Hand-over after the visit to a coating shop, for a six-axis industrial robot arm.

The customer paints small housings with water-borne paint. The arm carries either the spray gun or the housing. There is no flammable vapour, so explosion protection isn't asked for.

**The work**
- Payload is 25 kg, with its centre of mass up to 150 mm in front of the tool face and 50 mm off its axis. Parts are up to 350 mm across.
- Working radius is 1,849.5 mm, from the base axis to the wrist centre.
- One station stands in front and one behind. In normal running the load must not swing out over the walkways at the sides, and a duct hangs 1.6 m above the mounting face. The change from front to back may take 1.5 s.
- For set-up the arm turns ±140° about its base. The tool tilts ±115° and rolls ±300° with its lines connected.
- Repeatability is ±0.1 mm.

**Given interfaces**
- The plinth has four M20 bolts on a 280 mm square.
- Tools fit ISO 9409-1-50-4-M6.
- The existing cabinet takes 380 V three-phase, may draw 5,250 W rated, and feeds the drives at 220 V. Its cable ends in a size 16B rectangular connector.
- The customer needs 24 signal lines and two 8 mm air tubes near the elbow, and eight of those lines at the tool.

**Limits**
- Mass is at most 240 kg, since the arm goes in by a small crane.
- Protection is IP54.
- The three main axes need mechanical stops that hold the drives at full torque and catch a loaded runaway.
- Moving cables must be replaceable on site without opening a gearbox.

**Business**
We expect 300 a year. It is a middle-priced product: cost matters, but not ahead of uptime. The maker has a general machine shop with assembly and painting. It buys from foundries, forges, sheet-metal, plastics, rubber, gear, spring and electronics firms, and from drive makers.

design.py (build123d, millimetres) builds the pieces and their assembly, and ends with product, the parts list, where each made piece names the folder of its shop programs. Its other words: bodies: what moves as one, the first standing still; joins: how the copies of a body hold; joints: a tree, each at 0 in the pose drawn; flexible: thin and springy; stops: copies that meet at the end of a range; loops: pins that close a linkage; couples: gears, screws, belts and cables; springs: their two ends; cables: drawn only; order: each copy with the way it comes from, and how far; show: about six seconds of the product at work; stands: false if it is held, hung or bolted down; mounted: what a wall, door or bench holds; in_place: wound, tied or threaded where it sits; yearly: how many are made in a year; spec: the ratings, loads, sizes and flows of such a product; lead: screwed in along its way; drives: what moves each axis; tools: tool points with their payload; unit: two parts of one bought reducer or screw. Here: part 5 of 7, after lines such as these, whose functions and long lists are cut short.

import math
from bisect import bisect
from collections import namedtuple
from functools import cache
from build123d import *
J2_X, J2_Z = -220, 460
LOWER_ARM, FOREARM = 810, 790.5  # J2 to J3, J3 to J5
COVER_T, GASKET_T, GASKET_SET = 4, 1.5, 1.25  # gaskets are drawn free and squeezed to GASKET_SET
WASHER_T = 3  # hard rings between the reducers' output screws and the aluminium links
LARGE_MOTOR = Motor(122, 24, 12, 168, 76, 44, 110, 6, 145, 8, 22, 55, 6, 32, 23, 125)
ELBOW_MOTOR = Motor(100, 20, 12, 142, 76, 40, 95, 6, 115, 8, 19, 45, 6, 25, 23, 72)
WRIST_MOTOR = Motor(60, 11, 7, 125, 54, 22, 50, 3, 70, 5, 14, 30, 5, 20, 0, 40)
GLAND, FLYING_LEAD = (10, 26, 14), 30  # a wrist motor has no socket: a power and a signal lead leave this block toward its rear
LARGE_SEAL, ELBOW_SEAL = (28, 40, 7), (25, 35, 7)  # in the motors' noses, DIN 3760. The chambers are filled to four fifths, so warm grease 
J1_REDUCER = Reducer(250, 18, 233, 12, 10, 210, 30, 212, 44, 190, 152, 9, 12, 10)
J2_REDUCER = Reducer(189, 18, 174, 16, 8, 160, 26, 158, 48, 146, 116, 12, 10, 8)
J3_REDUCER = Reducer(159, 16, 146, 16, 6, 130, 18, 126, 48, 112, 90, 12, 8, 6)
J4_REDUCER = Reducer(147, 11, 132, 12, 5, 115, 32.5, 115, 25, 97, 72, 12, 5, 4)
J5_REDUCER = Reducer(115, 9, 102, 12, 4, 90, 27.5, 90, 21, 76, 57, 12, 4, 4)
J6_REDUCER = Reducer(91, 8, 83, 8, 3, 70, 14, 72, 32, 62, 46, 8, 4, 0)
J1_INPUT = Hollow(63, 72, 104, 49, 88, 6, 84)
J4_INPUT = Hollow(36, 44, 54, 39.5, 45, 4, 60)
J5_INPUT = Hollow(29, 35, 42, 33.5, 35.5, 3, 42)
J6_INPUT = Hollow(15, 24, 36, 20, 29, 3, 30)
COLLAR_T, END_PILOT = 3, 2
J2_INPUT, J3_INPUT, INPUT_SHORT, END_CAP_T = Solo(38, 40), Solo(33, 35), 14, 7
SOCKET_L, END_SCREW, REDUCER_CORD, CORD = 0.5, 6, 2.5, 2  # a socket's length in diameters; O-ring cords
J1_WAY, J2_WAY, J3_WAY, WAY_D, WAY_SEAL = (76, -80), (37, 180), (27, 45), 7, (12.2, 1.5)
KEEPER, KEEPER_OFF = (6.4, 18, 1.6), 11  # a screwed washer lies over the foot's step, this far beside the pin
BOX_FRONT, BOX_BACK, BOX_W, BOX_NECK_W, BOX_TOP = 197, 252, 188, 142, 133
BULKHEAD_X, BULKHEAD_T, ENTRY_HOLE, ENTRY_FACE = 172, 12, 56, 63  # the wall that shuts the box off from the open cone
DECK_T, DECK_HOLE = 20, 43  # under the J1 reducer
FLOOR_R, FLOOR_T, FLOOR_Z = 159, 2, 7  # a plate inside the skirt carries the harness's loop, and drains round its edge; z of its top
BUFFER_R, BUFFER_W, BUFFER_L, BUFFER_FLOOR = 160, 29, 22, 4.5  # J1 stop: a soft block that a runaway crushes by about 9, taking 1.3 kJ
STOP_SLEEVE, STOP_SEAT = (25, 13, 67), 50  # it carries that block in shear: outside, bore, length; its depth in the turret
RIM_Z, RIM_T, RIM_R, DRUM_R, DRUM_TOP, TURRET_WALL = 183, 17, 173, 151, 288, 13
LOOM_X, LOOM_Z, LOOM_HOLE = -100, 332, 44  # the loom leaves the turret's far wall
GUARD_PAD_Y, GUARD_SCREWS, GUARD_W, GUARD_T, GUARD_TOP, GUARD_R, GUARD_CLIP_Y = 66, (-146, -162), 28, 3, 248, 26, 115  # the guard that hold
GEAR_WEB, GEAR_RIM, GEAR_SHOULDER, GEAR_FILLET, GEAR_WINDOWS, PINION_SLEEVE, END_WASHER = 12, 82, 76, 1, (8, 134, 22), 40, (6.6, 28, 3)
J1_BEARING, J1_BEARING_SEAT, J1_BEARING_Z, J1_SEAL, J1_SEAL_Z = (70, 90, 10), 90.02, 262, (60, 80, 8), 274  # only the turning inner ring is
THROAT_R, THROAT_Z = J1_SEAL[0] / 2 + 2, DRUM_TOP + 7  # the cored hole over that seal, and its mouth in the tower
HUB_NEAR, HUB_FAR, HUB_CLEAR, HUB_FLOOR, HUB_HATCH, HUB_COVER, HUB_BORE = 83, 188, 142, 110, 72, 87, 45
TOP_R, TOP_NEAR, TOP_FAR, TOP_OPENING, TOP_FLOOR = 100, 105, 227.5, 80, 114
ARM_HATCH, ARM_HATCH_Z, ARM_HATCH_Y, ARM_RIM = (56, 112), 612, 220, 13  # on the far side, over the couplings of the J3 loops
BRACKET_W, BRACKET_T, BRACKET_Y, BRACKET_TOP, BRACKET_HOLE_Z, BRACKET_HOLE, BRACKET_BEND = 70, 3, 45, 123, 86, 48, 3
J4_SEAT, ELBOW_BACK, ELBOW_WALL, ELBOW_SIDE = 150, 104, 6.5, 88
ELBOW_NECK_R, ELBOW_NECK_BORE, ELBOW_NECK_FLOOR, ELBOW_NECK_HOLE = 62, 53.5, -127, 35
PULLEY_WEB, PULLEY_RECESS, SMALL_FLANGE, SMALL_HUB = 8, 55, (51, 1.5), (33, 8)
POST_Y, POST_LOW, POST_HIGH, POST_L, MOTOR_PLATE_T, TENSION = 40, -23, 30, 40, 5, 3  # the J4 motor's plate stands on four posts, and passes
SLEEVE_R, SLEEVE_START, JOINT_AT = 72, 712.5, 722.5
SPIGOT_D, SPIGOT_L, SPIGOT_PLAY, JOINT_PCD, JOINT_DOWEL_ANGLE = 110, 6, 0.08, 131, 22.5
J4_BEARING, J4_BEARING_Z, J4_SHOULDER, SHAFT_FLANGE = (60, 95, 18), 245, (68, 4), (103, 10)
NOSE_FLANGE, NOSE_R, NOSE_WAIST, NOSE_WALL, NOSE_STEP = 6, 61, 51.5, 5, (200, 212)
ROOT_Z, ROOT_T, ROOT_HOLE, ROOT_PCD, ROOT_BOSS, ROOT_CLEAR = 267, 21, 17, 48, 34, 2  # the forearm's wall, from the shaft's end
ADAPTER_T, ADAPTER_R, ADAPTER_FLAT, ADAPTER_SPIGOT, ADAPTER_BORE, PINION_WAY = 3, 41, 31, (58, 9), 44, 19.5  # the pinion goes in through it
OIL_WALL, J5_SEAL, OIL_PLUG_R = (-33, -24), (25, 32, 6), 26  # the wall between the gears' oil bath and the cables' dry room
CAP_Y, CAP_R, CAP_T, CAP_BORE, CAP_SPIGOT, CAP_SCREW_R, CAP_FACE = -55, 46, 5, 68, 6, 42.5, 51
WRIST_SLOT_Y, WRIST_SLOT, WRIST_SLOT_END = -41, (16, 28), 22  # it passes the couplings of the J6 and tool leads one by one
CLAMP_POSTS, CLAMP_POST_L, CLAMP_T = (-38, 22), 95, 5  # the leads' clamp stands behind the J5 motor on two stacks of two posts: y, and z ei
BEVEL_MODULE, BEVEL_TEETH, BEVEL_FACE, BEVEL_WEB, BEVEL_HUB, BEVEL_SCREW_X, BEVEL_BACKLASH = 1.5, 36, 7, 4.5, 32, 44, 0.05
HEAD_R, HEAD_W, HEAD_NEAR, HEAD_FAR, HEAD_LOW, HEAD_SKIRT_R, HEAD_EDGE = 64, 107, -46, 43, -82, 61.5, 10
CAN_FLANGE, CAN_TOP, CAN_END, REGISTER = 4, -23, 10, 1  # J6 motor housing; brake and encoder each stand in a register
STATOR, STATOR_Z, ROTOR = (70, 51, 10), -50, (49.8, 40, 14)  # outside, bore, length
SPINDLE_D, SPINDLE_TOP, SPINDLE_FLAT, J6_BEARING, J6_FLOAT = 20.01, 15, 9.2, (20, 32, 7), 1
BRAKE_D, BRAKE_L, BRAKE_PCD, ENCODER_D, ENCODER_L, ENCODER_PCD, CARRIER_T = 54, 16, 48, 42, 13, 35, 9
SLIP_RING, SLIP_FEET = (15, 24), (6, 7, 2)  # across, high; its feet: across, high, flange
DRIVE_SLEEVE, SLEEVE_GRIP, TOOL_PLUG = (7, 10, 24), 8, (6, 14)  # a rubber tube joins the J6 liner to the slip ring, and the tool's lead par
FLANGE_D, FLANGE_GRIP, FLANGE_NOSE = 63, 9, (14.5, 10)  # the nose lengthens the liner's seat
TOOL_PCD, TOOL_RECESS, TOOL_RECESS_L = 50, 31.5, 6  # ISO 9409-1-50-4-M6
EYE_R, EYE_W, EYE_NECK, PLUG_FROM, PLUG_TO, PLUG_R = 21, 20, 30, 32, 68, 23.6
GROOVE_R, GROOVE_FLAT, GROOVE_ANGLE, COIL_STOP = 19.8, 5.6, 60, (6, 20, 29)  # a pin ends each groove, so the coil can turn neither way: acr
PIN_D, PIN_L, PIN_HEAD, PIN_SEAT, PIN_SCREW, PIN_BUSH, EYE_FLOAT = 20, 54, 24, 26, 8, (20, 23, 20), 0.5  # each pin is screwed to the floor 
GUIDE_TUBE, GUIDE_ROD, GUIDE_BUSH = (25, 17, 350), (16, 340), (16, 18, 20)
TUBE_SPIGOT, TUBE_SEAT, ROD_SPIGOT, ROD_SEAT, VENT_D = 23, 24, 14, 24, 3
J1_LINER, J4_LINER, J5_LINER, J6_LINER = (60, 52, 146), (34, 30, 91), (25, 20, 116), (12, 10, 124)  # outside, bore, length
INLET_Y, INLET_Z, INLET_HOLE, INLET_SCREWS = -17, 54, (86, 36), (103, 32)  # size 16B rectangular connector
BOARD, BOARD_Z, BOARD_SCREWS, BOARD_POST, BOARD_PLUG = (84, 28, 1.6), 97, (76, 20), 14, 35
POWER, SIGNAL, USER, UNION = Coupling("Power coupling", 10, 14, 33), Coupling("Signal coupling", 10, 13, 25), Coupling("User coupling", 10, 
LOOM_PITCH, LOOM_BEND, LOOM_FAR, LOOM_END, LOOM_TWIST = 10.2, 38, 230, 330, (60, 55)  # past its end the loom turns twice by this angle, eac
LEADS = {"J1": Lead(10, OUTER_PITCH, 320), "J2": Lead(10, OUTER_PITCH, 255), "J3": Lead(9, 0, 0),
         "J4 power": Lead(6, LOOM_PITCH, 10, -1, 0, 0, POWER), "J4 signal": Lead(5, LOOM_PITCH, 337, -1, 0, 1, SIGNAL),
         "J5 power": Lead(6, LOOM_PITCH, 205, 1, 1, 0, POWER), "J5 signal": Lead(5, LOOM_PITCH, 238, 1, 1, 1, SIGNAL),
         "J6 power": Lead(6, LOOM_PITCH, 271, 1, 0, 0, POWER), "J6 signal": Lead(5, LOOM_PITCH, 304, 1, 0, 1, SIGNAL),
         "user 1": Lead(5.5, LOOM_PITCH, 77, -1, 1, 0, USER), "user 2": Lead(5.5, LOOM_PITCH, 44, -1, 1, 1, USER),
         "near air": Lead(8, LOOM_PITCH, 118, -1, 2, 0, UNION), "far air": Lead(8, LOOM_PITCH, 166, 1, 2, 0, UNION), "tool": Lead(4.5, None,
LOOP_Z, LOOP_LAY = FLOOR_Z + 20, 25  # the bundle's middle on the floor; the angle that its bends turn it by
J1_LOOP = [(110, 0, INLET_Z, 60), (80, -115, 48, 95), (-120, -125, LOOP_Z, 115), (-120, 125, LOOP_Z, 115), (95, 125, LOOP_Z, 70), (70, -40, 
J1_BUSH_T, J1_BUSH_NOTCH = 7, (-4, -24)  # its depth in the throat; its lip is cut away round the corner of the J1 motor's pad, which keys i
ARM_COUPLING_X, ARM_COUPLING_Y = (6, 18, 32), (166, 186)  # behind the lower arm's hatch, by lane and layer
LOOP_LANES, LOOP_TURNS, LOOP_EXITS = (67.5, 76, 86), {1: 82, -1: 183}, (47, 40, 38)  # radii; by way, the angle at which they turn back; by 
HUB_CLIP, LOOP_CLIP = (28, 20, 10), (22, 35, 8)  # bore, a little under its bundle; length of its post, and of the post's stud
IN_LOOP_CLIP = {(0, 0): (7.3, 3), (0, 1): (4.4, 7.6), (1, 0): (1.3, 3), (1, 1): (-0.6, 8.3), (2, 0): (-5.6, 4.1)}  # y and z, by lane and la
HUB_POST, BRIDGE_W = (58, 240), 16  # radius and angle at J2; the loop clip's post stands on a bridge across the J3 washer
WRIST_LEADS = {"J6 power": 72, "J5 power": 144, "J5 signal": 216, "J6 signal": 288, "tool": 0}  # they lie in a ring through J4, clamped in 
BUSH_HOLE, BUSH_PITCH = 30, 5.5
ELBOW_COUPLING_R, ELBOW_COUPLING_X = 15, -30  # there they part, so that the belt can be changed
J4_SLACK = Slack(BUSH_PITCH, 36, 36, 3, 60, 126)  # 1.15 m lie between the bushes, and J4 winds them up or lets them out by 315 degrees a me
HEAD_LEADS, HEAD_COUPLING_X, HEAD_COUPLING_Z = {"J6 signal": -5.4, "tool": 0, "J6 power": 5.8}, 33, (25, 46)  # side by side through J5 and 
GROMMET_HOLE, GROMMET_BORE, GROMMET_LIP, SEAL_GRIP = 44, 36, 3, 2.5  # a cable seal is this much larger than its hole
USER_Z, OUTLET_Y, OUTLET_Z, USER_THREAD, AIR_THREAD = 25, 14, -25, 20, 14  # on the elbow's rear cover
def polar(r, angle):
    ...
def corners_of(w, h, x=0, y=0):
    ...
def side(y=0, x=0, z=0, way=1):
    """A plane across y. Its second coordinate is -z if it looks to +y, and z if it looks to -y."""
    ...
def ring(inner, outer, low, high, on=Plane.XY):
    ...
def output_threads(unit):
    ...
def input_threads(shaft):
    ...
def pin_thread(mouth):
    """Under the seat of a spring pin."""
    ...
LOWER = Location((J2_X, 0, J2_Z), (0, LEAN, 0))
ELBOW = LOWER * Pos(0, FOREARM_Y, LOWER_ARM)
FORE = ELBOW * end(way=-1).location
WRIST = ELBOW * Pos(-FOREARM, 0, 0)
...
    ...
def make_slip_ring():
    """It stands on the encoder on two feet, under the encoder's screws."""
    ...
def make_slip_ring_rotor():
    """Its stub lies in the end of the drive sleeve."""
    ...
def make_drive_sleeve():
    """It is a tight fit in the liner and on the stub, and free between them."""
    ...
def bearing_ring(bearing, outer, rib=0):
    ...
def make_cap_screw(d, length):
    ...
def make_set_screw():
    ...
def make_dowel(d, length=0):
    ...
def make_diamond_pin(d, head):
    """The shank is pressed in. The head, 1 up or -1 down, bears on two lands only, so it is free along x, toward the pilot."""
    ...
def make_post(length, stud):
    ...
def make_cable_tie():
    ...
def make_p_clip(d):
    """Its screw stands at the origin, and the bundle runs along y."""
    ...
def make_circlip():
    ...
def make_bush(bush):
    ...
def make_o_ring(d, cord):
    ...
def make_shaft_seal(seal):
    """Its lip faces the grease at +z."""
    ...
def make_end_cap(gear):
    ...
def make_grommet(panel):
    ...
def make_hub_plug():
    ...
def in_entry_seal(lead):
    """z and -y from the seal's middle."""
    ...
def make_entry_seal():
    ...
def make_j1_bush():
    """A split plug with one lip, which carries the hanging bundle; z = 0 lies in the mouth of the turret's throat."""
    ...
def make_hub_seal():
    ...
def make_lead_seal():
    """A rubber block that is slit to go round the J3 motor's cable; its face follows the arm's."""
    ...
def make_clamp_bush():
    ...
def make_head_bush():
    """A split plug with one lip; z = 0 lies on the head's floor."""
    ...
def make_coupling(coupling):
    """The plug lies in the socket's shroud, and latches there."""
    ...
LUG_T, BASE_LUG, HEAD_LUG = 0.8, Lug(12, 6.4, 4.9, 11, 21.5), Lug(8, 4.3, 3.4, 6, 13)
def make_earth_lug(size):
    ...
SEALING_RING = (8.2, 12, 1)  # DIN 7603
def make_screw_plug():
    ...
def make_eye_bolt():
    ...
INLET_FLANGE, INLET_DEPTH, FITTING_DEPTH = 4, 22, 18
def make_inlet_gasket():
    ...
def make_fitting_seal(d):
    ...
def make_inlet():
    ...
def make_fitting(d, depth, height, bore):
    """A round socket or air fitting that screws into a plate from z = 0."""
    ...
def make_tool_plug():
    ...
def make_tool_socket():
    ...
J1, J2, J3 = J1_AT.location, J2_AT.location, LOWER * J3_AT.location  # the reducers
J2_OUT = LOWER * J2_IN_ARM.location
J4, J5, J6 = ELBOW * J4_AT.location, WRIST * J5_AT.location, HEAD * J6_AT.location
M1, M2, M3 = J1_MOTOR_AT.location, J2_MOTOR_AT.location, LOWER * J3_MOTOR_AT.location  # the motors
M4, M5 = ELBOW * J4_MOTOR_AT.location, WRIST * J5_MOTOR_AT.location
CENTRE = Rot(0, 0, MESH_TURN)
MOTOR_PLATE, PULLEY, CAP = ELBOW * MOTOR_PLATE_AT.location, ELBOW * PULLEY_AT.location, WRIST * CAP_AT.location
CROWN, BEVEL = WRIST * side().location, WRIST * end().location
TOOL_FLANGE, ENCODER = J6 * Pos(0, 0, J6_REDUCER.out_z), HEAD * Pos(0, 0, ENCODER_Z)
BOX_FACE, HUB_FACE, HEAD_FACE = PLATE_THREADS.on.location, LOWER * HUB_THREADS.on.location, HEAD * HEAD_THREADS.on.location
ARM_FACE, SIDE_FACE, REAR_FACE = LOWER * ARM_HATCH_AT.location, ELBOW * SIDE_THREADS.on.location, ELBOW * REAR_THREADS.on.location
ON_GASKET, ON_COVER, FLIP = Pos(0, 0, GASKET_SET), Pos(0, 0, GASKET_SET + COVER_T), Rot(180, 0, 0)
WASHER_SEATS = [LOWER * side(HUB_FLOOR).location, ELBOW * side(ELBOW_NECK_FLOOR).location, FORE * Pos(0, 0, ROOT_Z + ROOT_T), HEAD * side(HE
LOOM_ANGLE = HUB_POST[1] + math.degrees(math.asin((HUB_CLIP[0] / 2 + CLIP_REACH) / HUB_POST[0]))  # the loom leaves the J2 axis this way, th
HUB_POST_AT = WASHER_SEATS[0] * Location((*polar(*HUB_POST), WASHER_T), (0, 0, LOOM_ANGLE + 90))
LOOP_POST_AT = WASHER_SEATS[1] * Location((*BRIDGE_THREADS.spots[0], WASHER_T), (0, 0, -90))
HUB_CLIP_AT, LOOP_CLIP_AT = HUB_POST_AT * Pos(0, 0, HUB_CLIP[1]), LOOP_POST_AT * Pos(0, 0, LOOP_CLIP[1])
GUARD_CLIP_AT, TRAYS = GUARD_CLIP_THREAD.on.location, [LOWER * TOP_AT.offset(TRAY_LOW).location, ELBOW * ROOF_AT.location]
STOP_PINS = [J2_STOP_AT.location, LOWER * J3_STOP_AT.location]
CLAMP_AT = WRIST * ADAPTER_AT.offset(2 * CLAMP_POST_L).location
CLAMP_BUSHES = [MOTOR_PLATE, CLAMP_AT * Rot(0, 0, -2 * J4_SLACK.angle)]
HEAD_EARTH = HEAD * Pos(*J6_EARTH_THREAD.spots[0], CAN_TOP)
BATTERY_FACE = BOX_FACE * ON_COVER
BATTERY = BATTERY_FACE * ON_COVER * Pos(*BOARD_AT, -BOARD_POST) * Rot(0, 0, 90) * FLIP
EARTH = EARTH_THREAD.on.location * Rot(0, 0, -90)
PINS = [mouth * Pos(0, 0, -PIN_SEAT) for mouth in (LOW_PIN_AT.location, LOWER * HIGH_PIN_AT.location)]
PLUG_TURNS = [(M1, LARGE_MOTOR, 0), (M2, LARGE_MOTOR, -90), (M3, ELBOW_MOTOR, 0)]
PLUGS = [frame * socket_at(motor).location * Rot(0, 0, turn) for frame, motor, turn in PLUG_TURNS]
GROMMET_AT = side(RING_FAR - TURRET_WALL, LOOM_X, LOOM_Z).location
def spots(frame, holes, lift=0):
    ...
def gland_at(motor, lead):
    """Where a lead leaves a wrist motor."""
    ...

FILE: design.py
def coupling_places():
    """By link and line. A line enters its coupling at the origin, along z."""
    places = {}
    for name, lead in LEADS.items():
        if lead.way:
            places["lower arm", name] = LOWER * Pos(lead.way * ARM_COUPLING_X[lead.lane], ARM_COUPLING_Y[lead.layer], ARM_HATCH_Z - lead.coupling.length / 2)
        if name in WRIST_LEADS:
            places["elbow", name] = FORE * Rot(0, 0, WRIST_LEADS[name]) * Pos(ELBOW_COUPLING_R, 0, -ELBOW_COUPLING_X - lead.coupling.length)
        for axis, link, motor in (("J4", "elbow", M4), ("J5", "forearm", M5)):
            if name.split()[0] == axis:
                places[link, name] = gland_at(motor, lead) * Pos(0, 0, FLYING_LEAD + lead.coupling.length) * FLIP
    for name, x, y, z, turn in (("J6 power", HEAD_COUPLING_X, -6, HEAD_COUPLING_Z[0], 0), ("J6 signal", -HEAD_COUPLING_X, -11, HEAD_COUPLING_Z[0], 0), ("tool", 0, -14, HEAD_COUPLING_Z[1], 90)):
        places["head", name] = HEAD * side(y, x, z).location * Rot(0, 0, turn)
    return places


def coupled(kind):
    return {key: place for key, place in COUPLINGS.items() if LEADS[key[1]].coupling == kind}


def dowel_at(frame, unit):
    return frame * Pos(unit.out_pcd / 2, 0, unit.out_z - unit.dowel)


def liner_at(frame, unit):
    return frame * Pos(0, 0, unit.out_z) * FLIP


AIR_PORTS = spots(BOX_FACE * ON_GASKET, AIR_INLETS) + spots(REAR_FACE * ON_GASKET, AIR_OUTLETS)
USER_PORTS = spots(BOX_FACE * ON_GASKET, USER_INLET) + spots(REAR_FACE * ON_GASKET, USER_OUTLET)
GREASE_PORTS = (spots(Location(), J1_PLUG_THREADS) + spots(Location(), J2_PLUG_THREADS) + spots(J2_OUT, port_thread(J2_REDUCER)) + spots(LOWER, J3_PLUG_THREADS)
                + spots(J3, port_thread(J3_REDUCER)) + spots(Location(), DRAIN_THREAD) + spots(WRIST, OIL_THREADS))
COIL_STOPS = [eye * COIL_STOP_HOLE.on.offset(-COIL_STOP_HOLE.depth).location for eye in (SPRING_FOOT, SPRING_HEAD)]
COUPLINGS = coupling_places()
Screws = namedtuple("Screws", "body d length places")


def screwed(body, frame, holes, grip, length):
    return Screws(body, holes.d, length, spots(frame, holes, grip))


COVERED = GASKET_SET + COVER_T
# Screws are class 12.9 at the reducers, the J4 shaft and J1's stop, and 8.8 elsewhere. All but the earth screws are set with thread locker, which also seals those in through holes.
SCREWS = {
    "Connector plate screw": screwed("base", Location(), PLATE_THREADS, COVERED, 12),
    "Inlet screw": screwed("base", BOX_FACE * ON_GASKET, INLET_THREADS, GASKET_SET + INLET_FLANGE, 10),
    "Earth screw": screwed("base", Location(), EARTH_THREAD, LUG_T, 12),
    "Battery cover screw": screwed("base", BOX_FACE * ON_GASKET, BATTERY_THREADS, COVERED, 10),
    "Floor screw, thread lock": screwed("base", Location(), FLOOR_THREADS, FLOOR_T, 10),
    "Board screw": Screws("base", 3, 8, [BATTERY * Pos(*spot, BOARD[2]) for spot in corners_of(*BOARD_SCREWS)]),
    "J1 output screw": screwed("base", J1, output_threads(J1_REDUCER), DECK_T, 40),
    "Liner screw": screwed("base", J1, LINER_THREADS, COLLAR_T, 10),
    "J1 case screw": screwed("turret", Location(), J1_CASE_THREADS, J1_REDUCER.flange, 35),
    "J1 gear screw": screwed("J1 input", CENTRE * J1, input_threads(J1_INPUT), GEAR_WEB, 25),
    "J1 motor screw": screwed("turret", Location(), J1_MOTOR_THREADS, LARGE_MOTOR.flange, 25),
    "J1 end screw": screwed("J1 rotor", M1, end_thread(LARGE_MOTOR), 2 + END_WASHER[2], 20),
    "Buffer screw": screwed("turret", Location(), BUFFER_THREAD, STOP_SEAT + BUFFER_L, 90),
    "J2 keeper screw": screwed("turret", Location(), J2_KEEPER_THREAD, KEEPER[2], 12),
    "Low pin screw": screwed("turret", Location(), pin_thread(LOW_PIN_AT), PIN_GRIP, 60),
    "Guard screw": screwed("turret", Location(), GUARD_THREADS, GUARD_T, 12),
    "Guard clip screw": screwed("turret", Location(), GUARD_CLIP_THREAD, 2 * CLIP_BAND, 6),
    "J2 case screw": screwed("turret", Location(), J2_CASE_THREADS, J2_REDUCER.flange, 35),
    "J2 motor screw": screwed("turret", Location(), J2_MOTOR_THREADS, LARGE_MOTOR.flange, 25),
    "J2 end screw": screwed("J2 rotor", M2, end_thread(LARGE_MOTOR), J2_REACH - LARGE_MOTOR.shaft_l, 50),
    "J2 output screw": screwed("lower arm", J2_OUT, output_threads(J2_REDUCER), HUB_FLOOR - J2_FACE_Y + WASHER_T, 40),
    "Hub cover screw": screwed("lower arm", LOWER, HUB_THREADS, COVERED, 12),
    "Hub post screw": Screws("lower arm", 5, 12, [HUB_CLIP_AT * Pos(0, 0, 2 * CLIP_BAND)]),
    "J3 keeper screw": screwed("lower arm", LOWER, J3_KEEPER_THREAD, KEEPER[2], 12),
    "High pin screw": screwed("lower arm", LOWER, pin_thread(HIGH_PIN_AT), PIN_GRIP, 60),
    "Arm cover screw": screwed("lower arm", LOWER, ARM_THREADS, COVERED, 12),
    "Bracket screw": screwed("lower arm", LOWER, EAR_THREADS, BRACKET_T, 12),
    "J3 case screw": screwed("lower arm", LOWER, J3_CASE_THREADS, J3_REDUCER.flange, 30),
    "J3 motor screw": screwed("lower arm", LOWER, J3_MOTOR_THREADS, ELBOW_MOTOR.flange, 25),
    "J3 end screw": screwed("J3 rotor", M3, end_thread(ELBOW_MOTOR), J3_REACH - ELBOW_MOTOR.shaft_l, 50),
    "J3 output screw": screwed("elbow", J3, output_threads(J3_REDUCER), ELBOW_NECK_FLOOR - J3_FACE_Y + WASHER_T, 30),
    "Side cover screw": screwed("elbow", ELBOW, SIDE_THREADS, COVERED, 12),
    "Rear cover screw": screwed("elbow", ELBOW, REAR_THREADS, COVERED, 12),
    "Loop post screw": Screws("elbow", 5, 12, [LOOP_CLIP_AT * Pos(0, 0, 2 * CLIP_BAND)]),
    "J4 case screw": screwed("elbow", ELBOW, J4_CASE_THREADS, J4_REDUCER.flange + NOSE_FLANGE, 25),
    "J4 pulley screw": screwed("J4 input", J4, input_threads(J4_INPUT), PULLEY_WEB, 16),
    "J4 plate screw": Screws("elbow", 5, 12, [MOTOR_PLATE * Pos(*spot, MOTOR_PLATE_T) for spot in POSTS]),
    "J4 motor screw": screwed("elbow", MOTOR_PLATE, J4_MOTOR_THREADS, WRIST_MOTOR.flange, 12),
    "J4 output screw": screwed("forearm", J4, output_threads(J4_REDUCER), SHAFT_FLANGE[1], 18),
    "Forearm screw": screwed("forearm", FORE, ROOT_THREADS, ROOT_T + WASHER_T, 35),
    "Clamp screw": screwed("forearm", WRIST, CLAMP_THREADS, 2 * CLAMP_POST_L + CLAMP_T, 12),
    "Wrist screw": screwed("forearm", WRIST, JOINT_THREADS, JOINT_AT - SLEEVE_START, 20),
    "Wrist cover screw": screwed("forearm", WRIST, CAP_THREADS, CAP_GRIP, 8),
    "J5 case screw": screwed("forearm", WRIST, J5_CASE_THREADS, J5_REDUCER.flange, 20),
    "J5 gear screw": screwed("J5 input", J5, input_threads(J5_INPUT), BEVEL_WEB, 10),
    "J5 motor screw": screwed("forearm", WRIST, J5_MOTOR_THREADS, ADAPTER_T + WRIST_MOTOR.flange, 20),
    "J5 output screw": screwed("head", J5, output_threads(J5_REDUCER), HEAD_NEAR - J5_FACE_Y + WASHER_T, 20),
    "Head cover screw": screwed("head", HEAD, HEAD_THREADS, COVERED, 12),
    "J6 case screw": screwed("head", HEAD, J6_CASE_THREADS, CAN_FLANGE + J6_REDUCER.flange, 20),
    "J6 shaft screw": screwed("J6 rotor", J6, input_threads(J6_INPUT), ROTOR_TOP - SPINDLE_Z, 35),
    "Brake screw": screwed("head", HEAD, BRAKE_THREADS, BRAKE_L + CARRIER_T - REGISTER, 30),
    "J6 earth screw": screwed("head", HEAD, J6_EARTH_THREAD, LUG_T, 6),
    "Encoder screw": screwed("head", HEAD * Pos(0, 0, CARRIER_Z), ENCODER_THREADS, ENCODER_L + SLIP_FEET[1], 25),
    "Flange screw": screwed("flange", J6, output_threads(J6_REDUCER), FLANGE_GRIP, 16),
}


def screws(name):
    row = SCREWS[name]
    return [(place, make_cap_screw(row.d, row.length)) for place in row.places]


if __name__ == "__main__":
    assembly = Compound(children=[
        Location() * make_base(),  # Base-1
        BOX_FACE * make_connector_gasket(),  # Connector gasket-1
        BOX_FACE * ON_GASKET * make_connector_plate(),  # Connector plate-1
        BOX_FACE * ON_COVER * Pos(INLET_AT) * make_inlet_gasket(),  # Inlet gasket-1
        BOX_FACE * ON_COVER * ON_GASKET * Pos(INLET_AT) * make_inlet(),  # Inlet-1
        *[place * make_fitting_seal(AIR_THREAD) for place in AIR_PORTS],  # Air seal
        *[place * ON_GASKET * make_fitting(AIR_THREAD, FITTING_DEPTH, 14, 8) for place in AIR_PORTS],  # Air fitting
        *[place * make_fitting_seal(USER_THREAD) for place in USER_PORTS],  # User seal
        *[place * ON_GASKET * make_fitting(USER_THREAD, FITTING_DEPTH, 14, 16) for place in USER_PORTS],  # User socket
        ENTRY_AT.offset(-BULKHEAD_T).location * make_entry_seal(),  # Entry seal-1
        EARTH * make_earth_lug(BASE_LUG),  # Earth lug-1
        BATTERY_FACE * make_battery_gasket(),  # Battery gasket-1
        BATTERY_FACE * ON_GASKET * make_battery_cover(),  # Battery cover-1
        *[place * FLIP * ring(1.5, 2.1, 0, BOARD_POST) for place in spots(BATTERY_FACE * ON_GASKET, BOARD_SEATS)],  # Board post
        BATTERY * make_battery_board(),  # Battery board-1
        Pos(WAY_X, WAY_Y, DECK_Z - WAY_SEAL[1] + CORD / 2) * make_o_ring(WAY_SEAL[0] - 1, CORD),  # Drain O-ring-1
        Pos(0, 0, FLOOR_Z - FLOOR_T) * make_base_floor(),  # Base floor-1

        Location() * make_turret(),  # Turret-1
        J1 * reducer_case(J1_REDUCER),  # J1 case-1
        J1 * hollow_output(J1_REDUCER, J1_INPUT, J1_LINER[0]),  # J1 carrier-1
        CENTRE * J1 * hollow_input(J1_REDUCER, J1_INPUT),  # J1 input-1
        J1 * Pos(0, 0, -6) * make_o_ring(J1_REDUCER.body, REDUCER_CORD),  # J1 O-ring-1
        dowel_at(J1, J1_REDUCER) * make_dowel(J1_REDUCER.dowel),  # J1 dowel-1
        liner_at(J1, J1_REDUCER) * make_j1_liner(),  # J1 liner-1
        liner_at(J1, J1_REDUCER) * Pos(0, 0, LINER_GROOVE_Z) * make_o_ring(J1_LINER[0], CORD),  # Liner O-ring-1
        CENTRE * make_centre_gear(),  # Centre gear-1
        Pos(0, 0, J1_BEARING_Z) * bearing_ring(J1_BEARING, True, MAIN_BEARING[0]),  # J1 bearing outer ring-1
        Pos(0, 0, J1_BEARING_Z) * bearing_ring(J1_BEARING, False, MAIN_BEARING[0]),  # J1 bearing inner ring-1
        Pos(0, 0, J1_SEAL_Z + J1_SEAL[2]) * FLIP * make_shaft_seal(J1_SEAL),  # J1 seal-1
        Pos(0, 0, THROAT_Z) * make_j1_bush(),  # J1 bush-1
        *[place * make_servo(LARGE_MOTOR) for place in (M1, M2)],  # Large motor
        *[place * make_servo_rotor(LARGE_MOTOR) for place in (M1, M2)],  # Large rotor
        *[place * motor_seal_at(LARGE_MOTOR) * make_shaft_seal(LARGE_SEAL) for place in (M1, M2)],  # Large shaft seal
        *[place * key_at(LARGE_MOTOR).location * make_key(LARGE_MOTOR) for place in (M1, M2)],  # Large key
        *[place * Pos(0, 0, -LARGE_MOTOR.pilot_l / 2) * make_o_ring(LARGE_MOTOR.pilot, CORD) for place in (M1, M2)],  # Large motor O-ring
        M1 * make_j1_pinion(),  # J1 pinion-1
        M1 * Pos(0, 0, PINION_FLOOR) * FLIP * ring(END_WASHER[0] / 2, END_WASHER[1] / 2, 0, END_WASHER[2]),  # End washer-1
        *[place * make_angled_plug(LARGE_MOTOR.socket) for place in PLUGS],  # Motor plug
        *[place * ring(SEALING_RING[0] / 2, SEALING_RING[1] / 2, 0, SEALING_RING[2]) for place in GREASE_PORTS],  # Sealing ring
        *[place * Pos(0, 0, SEALING_RING[2]) * make_screw_plug() for place in GREASE_PORTS],  # Grease plug
        spots(Location(), EYE_THREAD)[0] * make_eye_bolt(),  # Eye bolt-1
        BUFFER_THREAD.on.location * make_stop_sleeve(),  # Stop sleeve-1
        STOP_AT.location * make_buffer(),  # Buffer-1
        STOP_PINS[0] * make_j2_stop_pin(),  # J2 stop pin-1
        *[place * ring(KEEPER[0] / 2, KEEPER[1] / 2, 0, KEEPER[2]) for place in spots(Location(), J2_KEEPER_THREAD) + spots(LOWER, J3_KEEPER_THREAD)],  # Keeper
        Location() * make_loom_guard(),  # Loom guard-1
        GROMMET_AT * make_grommet(TURRET_WALL),  # Turret grommet-1
        J2 * reducer_case(J2_REDUCER),  # J2 case-1
        J2_OUT * solo_output(J2_REDUCER, J2_INPUT),  # J2 carrier-1
        M2 * input_gear(LARGE_MOTOR, J2_INPUT, J2_REACH),  # J2 input gear-1
        J2 * Pos(0, 0, -6) * make_o_ring(J2_REDUCER.body, REDUCER_CORD),  # J2 O-ring-1

        J2 * Pos(0, 0, J2_REDUCER.out_z) * make_end_cap(J2_INPUT),  # J2 end cap-1
        dowel_at(J2_OUT, J2_REDUCER) * make_dowel(J2_REDUCER.dowel),  # J2 dowel-1

        LOWER * make_lower_arm(),  # Lower arm-1
        HUB_FACE * make_hub_gasket(),  # Hub gasket-1
        HUB_FACE * ON_GASKET * make_hub_cover(),  # Hub cover-1
        HUB_FACE * ON_GASKET * make_hub_seal(),  # Hub seal-1
        HUB_FACE * ON_GASKET * Pos(polar(*J2_WAY)) * make_hub_plug(),  # Hub plug-1
        WASHER_SEATS[0] * make_j2_washer_ring(),  # J2 washer ring-1
        HUB_POST_AT * make_post(*HUB_CLIP[1:]),  # Hub post-1
        *[place * make_p_clip(HUB_CLIP[0]) for place in (HUB_CLIP_AT, GUARD_CLIP_AT)],  # Hub clip
        ARM_FACE * make_arm_gasket(),  # Arm gasket-1
        ARM_FACE * ON_GASKET * make_arm_cover(),  # Arm cover-1
        STOP_PINS[1] * make_j3_stop_pin(),  # J3 stop pin-1
        *[place * make_loop_tray() for place in TRAYS],  # Loop tray
        *[TRAYS[0] * on.location * make_cable_tie() for on in TIE_PLANES],  # Cable tie
        LOWER * Pos(0, 0, LOWER_ARM) * make_hose_bracket(),  # Hose bracket-1
        LOWER * make_lead_seal(),  # Lead seal-1
        LOWER * TOP_AT.offset(TOP_FAR).location * make_j3_felt(),  # J3 felt-1
        J3 * reducer_case(J3_REDUCER),  # J3 case-1
        J3 * solo_output(J3_REDUCER, J3_INPUT),  # J3 carrier-1
        M3 * input_gear(ELBOW_MOTOR, J3_INPUT, J3_REACH),  # J3 input gear-1
        J3 * Pos(0, 0, -6) * make_o_ring(J3_REDUCER.body, REDUCER_CORD),  # J3 O-ring-1
        J3 * Pos(0, 0, J3_REDUCER.out_z) * make_end_cap(J3_INPUT),  # J3 end cap-1
        dowel_at(J3, J3_REDUCER) * make_dowel(J3_REDUCER.dowel),  # J3 dowel-1
        M3 * make_servo(ELBOW_MOTOR),  # J3 motor-1
        M3 * make_servo_rotor(ELBOW_MOTOR),  # J3 rotor-1
        M3 * motor_seal_at(ELBOW_MOTOR) * make_shaft_seal(ELBOW_SEAL),  # J3 shaft seal-1
        M3 * key_at(ELBOW_MOTOR).location * make_key(ELBOW_MOTOR),  # J3 key-1
        M3 * Pos(0, 0, -ELBOW_MOTOR.pilot_l / 2) * make_o_ring(ELBOW_MOTOR.pilot, CORD),  # J3 motor O-ring-1

        SPRING_FOOT * make_spring(),  # Spring-1
        SPRING_FOOT * make_lower_eye(),  # Lower eye-1
        SPRING_HEAD * make_upper_eye(),  # Upper eye-1
        *[place * make_dowel(*COIL_STOP[:2]) for place in COIL_STOPS],  # Coil stop
        *[place * side(-EYE_W / 2).location * make_bush(PIN_BUSH) for place in (SPRING_FOOT, SPRING_HEAD)],  # Eye bush
        SPRING_FOOT * Pos(0, 0, PLUG_TO - TUBE_SEAT) * make_guide_tube(),  # Guide tube-1
        SPRING_FOOT * Pos(0, 0, PLUG_TO - TUBE_SEAT + GUIDE_TUBE[2] - GUIDE_BUSH[2]) * make_bush(GUIDE_BUSH),  # Guide bush-1
        SPRING_HEAD * Pos(0, 0, PLUG_TO - ROD_SEAT) * make_guide_rod(),  # Guide rod-1
        *[place * make_spring_pin() for place in PINS],  # Spring pin

        ELBOW * make_elbow_housing(),  # Elbow housing-1
        SIDE_FACE * make_elbow_side_gasket(),  # Elbow side gasket-1
        SIDE_FACE * ON_GASKET * make_elbow_side_cover(),  # Elbow side cover-1
        WASHER_SEATS[1] * make_j3_washer_ring(),  # J3 washer ring-1
        LOOP_POST_AT * make_post(*LOOP_CLIP[1:]),  # Loop post-1
        LOOP_CLIP_AT * make_p_clip(LOOP_CLIP[0]),  # Loop clip-1
        REAR_FACE * make_elbow_rear_gasket(),  # Elbow rear gasket-1
        REAR_FACE * ON_GASKET * make_elbow_rear_cover(),  # Elbow rear cover-1
        *[place * make_coupling(POWER) for place in coupled(POWER).values()],  # Power coupling
        *[place * make_coupling(SIGNAL) for place in coupled(SIGNAL).values()],  # Signal coupling
        *[place * make_coupling(USER) for place in coupled(USER).values()],  # User coupling
        *[place * make_coupling(UNION) for place in coupled(UNION).values()],  # Air union
        *[place * make_clamp_bush() for place in CLAMP_BUSHES],  # Clamp bush
        J4 * reducer_case(J4_REDUCER, J4_INPUT),  # J4 case-1
        J4 * hollow_output(J4_REDUCER, J4_INPUT, J4_LINER[0]),  # J4 output-1
        J4 * hollow_input(J4_REDUCER, J4_INPUT),  # J4 input-1
        dowel_at(J4, J4_REDUCER) * make_diamond_pin(J4_REDUCER.dowel, -1),  # J4 dowel-1
        liner_at(J4, J4_REDUCER) * make_j4_liner(),  # J4 liner-1
        PULLEY * make_j4_pulley(),  # J4 pulley-1
        PULLEY * Pos(0, 0, PULLEY_MID) * make_belt(),  # Belt-1
        *[place * make_post(POST_L, 8) for place in spots(J4, post_threads())],  # Motor post
        MOTOR_PLATE * make_j4_motor_plate(),  # J4 motor plate-1
        *[place * make_servo(WRIST_MOTOR) for place in (M4, M5)],  # Wrist motor
        *[place * make_servo_rotor(WRIST_MOTOR) for place in (M4, M5)],  # Wrist rotor
        *[place * key_at(WRIST_MOTOR).location * make_key(WRIST_MOTOR) for place in (M4, M5)],  # Wrist key
        M4 * make_motor_pulley(),  # Motor pulley-1
        *[place * Pos(0, 0, 6) * make_set_screw() for place in (M4 * PULLEY_SCREW_AT.location, BEVEL * BEVEL_SCREW_AT.location)],  # Set screw

        FORE * make_j4_shaft(),  # J4 shaft-1
        FORE * make_j4_bearing_housing(),  # J4 bearing housing-1
        FORE * Pos(0, 0, J4_BEARING_Z) * bearing_ring(J4_BEARING, True, MAIN_BEARING[0]),  # J4 bearing outer ring-1
        FORE * Pos(0, 0, J4_BEARING_Z) * bearing_ring(J4_BEARING, False, MAIN_BEARING[0]),  # J4 bearing inner ring-1
        spots(FORE, SHAFT_DOWEL, -SHAFT_DOWEL.depth)[0] * make_diamond_pin(SHAFT_DOWEL.d, 1),  # Shaft dowel-1
        FORE * make_forearm(),  # Forearm-1
        WASHER_SEATS[2] * make_j4_washer_ring(),  # J4 washer ring-1
        spots(WRIST, JOINT_DOWEL, -JOINT_DOWEL.depth)[0] * Rot(0, 0, JOINT_DOWEL_ANGLE) * make_diamond_pin(JOINT_DOWEL.d, 1),  # Wrist dowel-1
        WRIST * make_wrist_housing(),  # Wrist housing-1
        *[place * make_post(CLAMP_POST_L, 8) for lift in (0, CLAMP_POST_L) for place in spots(WRIST, CLAMP_THREADS, lift)],  # Clamp post
        CLAMP_AT * make_clamp_plate(),  # Clamp plate-1
        CAP * make_wrist_cover(),  # Wrist cover-1
        CAP * Pos(0, 0, CAP_GROOVE_Z) * make_o_ring(CAP_BORE, CORD),  # Wrist O-ring-1
        M5 * make_j5_motor_adapter(),  # J5 motor adapter-1
        M5 * Pos(0, 0, ADAPTER_GROOVE_Z) * make_o_ring(ADAPTER_SPIGOT[0], CORD),  # Adapter O-ring-1
        M5 * Pos(0, 0, CORD / 2 - PILOT_SEAL[1]) * make_o_ring(WRIST_MOTOR.pilot + 1.6 * CORD, CORD),  # J5 motor O-ring-1
        J5 * Pos(0, 0, -6) * make_o_ring(J5_REDUCER.body, REDUCER_CORD),  # J5 O-ring-1
        WRIST * OIL_FLOOR.offset(-J5_SEAL[2]).location * make_shaft_seal(J5_SEAL),  # J5 seal-1
        BEVEL * make_bevel_pinion(),  # Bevel pinion-1
        CROWN * make_bevel_gear(),  # Bevel gear-1
        J5 * reducer_case(J5_REDUCER, J5_INPUT),  # J5 case-1
        J5 * hollow_output(J5_REDUCER, J5_INPUT, J5_LINER[0]),  # J5 output-1
        J5 * hollow_input(J5_REDUCER, J5_INPUT),  # J5 input-1
        dowel_at(J5, J5_REDUCER) * make_diamond_pin(J5_REDUCER.dowel, -1),  # J5 dowel-1
        liner_at(J5, J5_REDUCER) * make_j5_liner(),  # J5 liner-1

        HEAD * make_wrist_head(),  # Wrist head-1
        WASHER_SEATS[3] * make_j5_washer_ring(),  # J5 washer ring-1
        WASHER_SEATS[3] * make_head_bush(),  # Head bush-1
        HEAD_FACE * make_head_gasket(),  # Head gasket-1
        HEAD_FACE * ON_GASKET * make_head_cover(),  # Head cover-1
        HEAD * make_j6_motor_housing(),  # J6 motor housing-1
        HEAD * Pos(0, 0, STATOR_Z) * make_stator(),  # J6 stator-1
        HEAD * Pos(0, 0, ROTOR_Z) * ring(ROTOR[1] / 2, ROTOR[0] / 2, 0, ROTOR[2]),  # J6 rotor-1
        HEAD * make_j6_rotor_shaft(),  # J6 rotor shaft-1
        HEAD * Pos(0, 0, J6_BEARING_Z) * bearing_ring(J6_BEARING, True, J6_FLOAT),  # J6 bearing outer ring-1
        HEAD * Pos(0, 0, J6_BEARING_Z) * bearing_ring(J6_BEARING, False, J6_FLOAT),  # J6 bearing inner ring-1
        HEAD * Pos(0, 0, BRAKE_Z) * ring_unit(BRAKE_D, BRAKE_L, BRAKE_HUB, BRAKE_THREADS),  # J6 brake-1
        HEAD * make_brake_hub(),  # J6 brake hub-1
        HEAD * Pos(0, 0, CARRIER_Z) * make_j6_encoder_plate(),  # J6 encoder plate-1
        ENCODER * ring_unit(ENCODER_D, ENCODER_L, ENCODER_HUB, ENCODER_THREADS),  # J6 encoder-1
        HEAD * make_encoder_hub(),  # J6 encoder hub-1
        ENCODER * Pos(0, 0, ENCODER_L + 0.05) * make_circlip(),  # Circlip-1
        HEAD * make_slip_ring(),  # Slip ring-1
        HEAD * make_slip_ring_rotor(),  # Slip ring rotor-1
        HEAD_EARTH * make_earth_lug(HEAD_LUG),  # J6 earth lug-1
        HEAD * Pos(0, 0, SPINDLE_TOP) * make_drive_sleeve(),  # Drive sleeve-1
        HEAD * Pos(0, 0, SPINDLE_TOP - SLEEVE_GRIP) * make_tool_plug(),  # Tool plug-1
        J6 * reducer_case(J6_REDUCER, J6_INPUT),  # J6 case-1
        J6 * hollow_output(J6_REDUCER, J6_INPUT, J6_INPUT.bore),  # J6 output-1
        J6 * hollow_input(J6_REDUCER, J6_INPUT),  # J6 input-1
        TOOL_FLANGE * make_tool_flange(),  # Tool flange-1
        TOOL_FLANGE * Pos(0, 0, FLANGE_T - TOOL_RECESS_L) * FLIP * make_j6_liner(),  # J6 liner-1
        TOOL_FLANGE * Pos(0, 0, FLANGE_T - TOOL_RECESS_L) * FLIP * make_tool_socket(),  # Tool socket-1

        *[place * screw for place, screw in screws("Connector plate screw")],  # Connector plate screw
        *[place * screw for place, screw in screws("Inlet screw")],  # Inlet screw
        *[place * screw for place, screw in screws("Earth screw")],  # Earth screw
        *[place * screw for place, screw in screws("Battery cover screw")],  # Battery cover screw
        *[place * screw for place, screw in screws("Floor screw, thread lock")],  # Floor screw, thread lock
        *[place * screw for place, screw in screws("Board screw")],  # Board screw
        *[place * screw for place, screw in screws("J1 output screw")],  # J1 output screw
        *[place * screw for place, screw in screws("Liner screw")],  # Liner screw
        *[place * screw for place, screw in screws("J1 case screw")],  # J1 case screw
        *[place * screw for place, screw in screws("J1 gear screw")],  # J1 gear screw
        *[place * screw for place, screw in screws("J1 motor screw")],  # J1 motor screw
        *[place * screw for place, screw in screws("J1 end screw")],  # J1 end screw
        *[place * screw for place, screw in screws("Buffer screw")],  # Buffer screw
        *[place * screw for place, screw in screws("J2 keeper screw")],  # J2 keeper screw
        *[place * screw for place, screw in screws("Low pin screw")],  # Low pin screw
        *[place * screw for place, screw in screws("Guard screw")],  # Guard screw
        *[place * screw for place, screw in screws("Guard clip screw")],  # Guard clip screw
        *[place * screw for place, screw in screws("J2 case screw")],  # J2 case screw
        *[place * screw for place, screw in screws("J2 motor screw")],  # J2 motor screw
        *[place * screw for place, screw in screws("J2 end screw")],  # J2 end screw
        *[place * screw for place, screw in screws("J2 output screw")],  # J2 output screw
        *[place * screw for place, screw in screws("Hub cover screw")],  # Hub cover screw
        *[place * screw for place, screw in screws("Hub post screw")],  # Hub post screw
        *[place * screw for place, screw in screws("J3 keeper screw")],  # J3 keeper screw
        *[place * screw for place, screw in screws("High pin screw")],  # High pin screw
        *[place * screw for place, screw in screws("Arm cover screw")],  # Arm cover screw
        *[place * screw for place, screw in screws("Bracket screw")],  # Bracket screw
        *[place * screw for place, screw in screws("J3 case screw")],  # J3 case screw
        *[place * screw for place, screw in screws("J3 motor screw")],  # J3 motor screw
        *[place * screw for place, screw in screws("J3 end screw")],  # J3 end screw
        *[place * screw for place, screw in screws("J3 output screw")],  # J3 output screw
        *[place * screw for place, screw in screws("Side cover screw")],  # Side cover screw
        *[place * screw for place, screw in screws("Rear cover screw")],  # Rear cover screw
        *[place * screw for place, screw in screws("Loop post screw")],  # Loop post screw
        *[place * screw for place, screw in screws("J4 case screw")],  # J4 case screw
        *[place * screw for place, screw in screws("J4 pulley screw")],  # J4 pulley screw
        *[place * screw for place, screw in screws("J4 plate screw")],  # J4 plate screw
        *[place * screw for place, screw in screws("J4 motor screw")],  # J4 motor screw
        *[place * screw for place, screw in screws("J4 output screw")],  # J4 output screw
        *[place * screw for place, screw in screws("Forearm screw")],  # Forearm screw
        *[place * screw for place, screw in screws("Clamp screw")],  # Clamp screw
        *[place * screw for place, screw in screws("Wrist screw")],  # Wrist screw
        *[place * screw for place, screw in screws("Wrist cover screw")],  # Wrist cover screw
        *[place * screw for place, screw in screws("J5 case screw")],  # J5 case screw
        *[place * screw for place, screw in screws("J5 gear screw")],  # J5 gear screw
        *[place * screw for place, screw in screws("J5 motor screw")],  # J5 motor screw
        *[place * screw for place, screw in screws("J5 output screw")],  # J5 output screw
        *[place * screw for place, screw in screws("Head cover screw")],  # Head cover screw
        *[place * screw for place, screw in screws("J6 case screw")],  # J6 case screw
        *[place * screw for place, screw in screws("J6 shaft screw")],  # J6 shaft screw
        *[place * screw for place, screw in screws("Brake screw")],  # Brake screw
        *[place * screw for place, screw in screws("J6 earth screw")],  # J6 earth screw
        *[place * screw for place, screw in screws("Encoder screw")],  # Encoder screw
        *[place * screw for place, screw in screws("Flange screw")],  # Flange screw
    ])


# ================================================================ harness
def route(corners, offset=(0, 0, 0)):
    """Points and headings along corners (body, point, bend radius); offset: from the middle of the bundle at its start."""
    offset, way = Vector(offset), (corners[1][1] - corners[0][1]).normalized()
    points = [(corners[0][0], corners[0][1] + offset, way)]
    for (body, here, r), (_, after, _) in zip(corners[1:], corners[2:]):
        onward = (after - here).normalized()
        angle = way.get_angle(onward)
        axis, inward = Axis((0, 0, 0), way.cross(onward)), (onward - way * way.dot(onward)).normalized()
        centre, steps = here - way * r * math.tan(math.radians(angle / 2)) + inward * r, math.ceil(angle / 46)
        points += [(body, centre + (offset - inward * r).rotate(axis, angle * k / steps), way.rotate(axis, angle * k / steps)) for k in range(steps + 1)]
        offset, way = offset.rotate(axis, angle), onward
    return points + [(corners[-1][0], corners[-1][1] + offset, way)]


def run(body, frame, r, *corners, offset=(0, 0, 0)):
    """A route in a link's own frame."""
    turn = Location((0, 0, 0), frame.orientation)
    return route([(body, (frame * Pos(c)).position, r) for c in corners], (turn * Pos(offset)).position)


def mark(body, frame, at, way):
    return [(body, (frame * Pos(at)).position, (frame * Pos(way)).position - frame.position)]


WORLD = Location()
MOUTHS = [(place * Pos(plug_mouth(motor.socket))).position for place, (_, motor, _) in zip(PLUGS, PLUG_TURNS)]
INLET_BACK, FITTING_BACK = [BOX_BACK + COVERED + GASKET_SET - depth for depth in (INLET_DEPTH, FITTING_DEPTH)]
OUTLET_BACK, LOOM_Y = ELBOW_BACK + COVERED + GASKET_SET - FITTING_DEPTH, HUB_FLOOR + WASHER_T + HUB_CLIP[1] + clip_height(HUB_CLIP[0])
LOOP_CLIP_Y = ELBOW_NECK_FLOOR + WASHER_T + LOOP_CLIP[1] + clip_height(LOOP_CLIP[0])
BUSH_BACKS = [MOTOR_PLATE_AT.origin.X + MOTOR_PLATE_T + GROMMET_LIP, ADAPTER_AT.origin.X + 2 * CLAMP_POST_L + CLAMP_T + GROMMET_LIP]


def through_j1(lead, fitting=None):
    """From the inlet, or a fitting beside it (y, z), through the entry seal, round the slack loop and into the J1 liner."""
    start = mark("base", WORLD, (FITTING_BACK, *fitting), (-1, 0, 0)) if fitting else []
    box, (u, v) = GROMMET_LIP if fitting else INLET_BACK - BULKHEAD_X, in_entry_seal(lead)
    z, y = polar(lead.r, lead.place - LOOP_LAY)
    loop = route([("base", Vector(at), r) for *at, r in [(BULKHEAD_X, 0, INLET_Z, 0), *J1_LOOP, (0, 0, RIM_Z, 0)]], (0, y, z))
    return start + run("base", ENTRY_AT.location, 0, (u, v, box), (u, v, -BULKHEAD_T - GROMMET_LIP)) + loop[2:-1]


def loom(place):
    """Eleven lines as one: out of the turret's far wall, through the guard's clip, in on the J2 axis, and through the hub's clip up the lower arm."""
    offset = Vector(0, 0, 0) if place is None else Vector(*polar(LOOM_PITCH, place), 0)
    across, down = polar(2 * HUB_POST[0], LOOM_ANGLE)
    arm = [(LOWER * Pos(x, LOOM_Y, z)).position for x, z in ((0, 0), (across, -down), (0, 260), (0, LOOM_END))]
    turret = [(0, 0, THROAT_Z - J1_BUSH_T), (0, 0, LOOM_Z), (LOOM_X, 0, LOOM_Z), (LOOM_X, LOOM_FAR, LOOM_Z), (J2_X, LOOM_FAR, J2_Z)]
    return route([*[("turret", Vector(c), LOOM_BEND) for c in turret], *[("lower arm", c, LOOM_BEND) for c in arm]], offset)


def into(link, name):
    return mark(link, COUPLINGS[link, name], (0, 0, 0), (0, 0, 1))


def out_of(link, name):
    return mark(link, COUPLINGS[link, name], (0, 0, LEADS[name].coupling.length), (0, 0, 1))


def bend_of(lead):
    return 3 * lead.d + 0.5


def loop_depth(lead):
    """From a tray's floor to the line's middle."""
    return lead.d / 2 + sum(other.d for other in LEADS.values() if (other.way, other.lane) == (lead.way, lead.lane) and other.layer < lead.layer)


def rolling_loop(lead):
    """Into its lane, round J3 one way, through a half turn, and back again."""
    way, r, low, high = lead.way, LOOP_LANES[lead.lane], LOOP_LOW + loop_depth(lead), LOOP_HIGH - loop_depth(lead)
    centre = Vector(47.5, 0, -math.sqrt((LOOP_LANES[-1] + 25) ** 2 - 47.5 ** 2))
    first, turn, last, bend = math.degrees(math.atan2(centre.X, -centre.Z)), LOOP_TURNS[way], LOOP_EXITS[lead.lane] - way * 90, (high - low) / 2

    def point(body, angle, along, y, round_way, rise):
        a = math.radians(angle) + along / r
        return mark(body, LOWER, (way * r * math.sin(a), y, LOWER_ARM - r * math.cos(a)), (way * round_way * math.cos(a), rise, round_way * math.sin(a)))

    points = mark("lower arm", LOWER, (way * (centre.X - centre.length + r), low, LOWER_ARM + centre.Z), (0, 0, 1))
    steps = math.ceil((turn - first) / 30)
    for k in range(steps + 1):
        points += point("lower arm", first + (turn - first) * k / steps, 0, low, 1, 0)
    for t in range(30, 180, 30):
        cos, sin = polar(1, t)
        points += point("lower arm" if t <= 90 else "elbow", turn, bend * sin, low + bend * (1 - cos), cos, sin)
    steps = math.ceil((turn - last) / 30)
    for k in range(steps + 1):
        points += point("elbow", turn + (last - turn) * k / steps, 0, high, -1, 0)
    return points

def to_arm(name, fitting=None):
    points, (_, middle, way) = loom(LEADS[name].place), loom(None)[-1]
    twist = [("lower arm", middle + way * k * LOOM_TWIST[0] + (points[-1][1] - middle).rotate(Axis((0, 0, 0), way), k * LOOM_TWIST[1]), way) for k in (1, 2)]
    return through_j1(LEADS[name], fitting) + points + twist + into("lower arm", name)


def rise_of(lead):
    """Where a line turns up out of the elbow's neck."""
    return 25 + 5 * (2 * lead.lane + lead.layer)


def across_j3(name, *corners):
    """From the lower arm's coupling through its loop, a window in the elbow's neck and the loop clip, and up out of the neck."""
    lead = LEADS[name]
    points, (y, z) = rolling_loop(lead), IN_LOOP_CLIP[lead.lane, lead.layer]
    _, at, way = points[-1]
    clip = [(x, LOOP_CLIP_Y + y, -lead.way * z) for x in (-20 - 10 * lead.lane, rise_of(lead))]
    return out_of("lower arm", name) + points + run("elbow", ELBOW, bend_of(lead), local(ELBOW, at), local(ELBOW, at + way * 1.3 * bend_of(lead)), *clip, *corners)[1:]


def slack(coil, start=0):
    """Points along a loose coil that stands on z = 0, with their headings."""
    total, full, length = 2 + 180 * coil.turns / coil.angle, 2 * coil.angle + 360 * coil.turns, 2 * coil.lead + coil.pitch * coil.turns

    def at(t):
        near = min(t, total - t)
        u = min(near, 1)
        turn = coil.angle * (u * u + 2 * (near - u))
        z = coil.pitch * turn / 360 + (coil.lead - coil.pitch * coil.angle / 360) * u * (2 - u)
        turn, z = (turn, z) if near == t else (full - turn, length - z)
        return Vector(*polar(coil.first + (coil.r - coil.first) * u * u * (3 - 2 * u), start + turn), z)

    steps = math.ceil(total * 2 * coil.angle / 45)
    return [(at(t), at(t + 0.001) - at(t - 0.001)) for t in (total * k / steps for k in range(steps + 1))], length


def across_j4(name, *corners):
    """From the elbow's coupling through its bush, the J4 shaft and the coil, to the bush behind the J5 motor, and on."""
    angle = WRIST_LEADS[name]
    coil, length = slack(J4_SLACK, angle)
    (z, y), (last_z, last_y) = polar(BUSH_PITCH, angle), polar(BUSH_PITCH, angle + 2 * J4_SLACK.angle)
    bush = CLAMP_T + 2 * GROMMET_LIP
    points = out_of("elbow", name) + run("elbow", ELBOW, 0, (BUSH_BACKS[0], y, z), (BUSH_BACKS[0] - bush, y, z))
    points += [p for at, way in coil for p in mark("forearm", FORE * Pos(0, 0, FOREARM - BUSH_BACKS[1] - length), at, way)]
    return points + run("forearm", WRIST, 21, (BUSH_BACKS[1], last_y, last_z), (BUSH_BACKS[1] - 2 * bush, last_y, last_z), *corners)[1:]


def to_head(name):
    """Past the J5 motor and the oil wall, along J5, and through the head's bush to the coupling there."""
    across, y, mouth, bend = HEAD_LEADS[name], WRIST_SLOT_Y - 2, local(HEAD, COUPLINGS["head", name].position), bend_of(LEADS[name])
    rise = HEAD_NEAR + GROMMET_LIP + bend
    return (across_j4(name, (203, y, across), (0, y, across), (0, -10, across))
            + run("head", HEAD, bend - 0.2, (across, J5_FACE_Y, 0), (across, rise, 0), (mouth.X, rise, mouth.Z), mouth))


def local(frame, point):
    return (frame.inverse() * Pos(point)).position


def cable(d, finish, points):
    return {"d": d, "finish": finish, "through": [[body, tuple(at), tuple(way.normalized())] for body, at, way in points]}
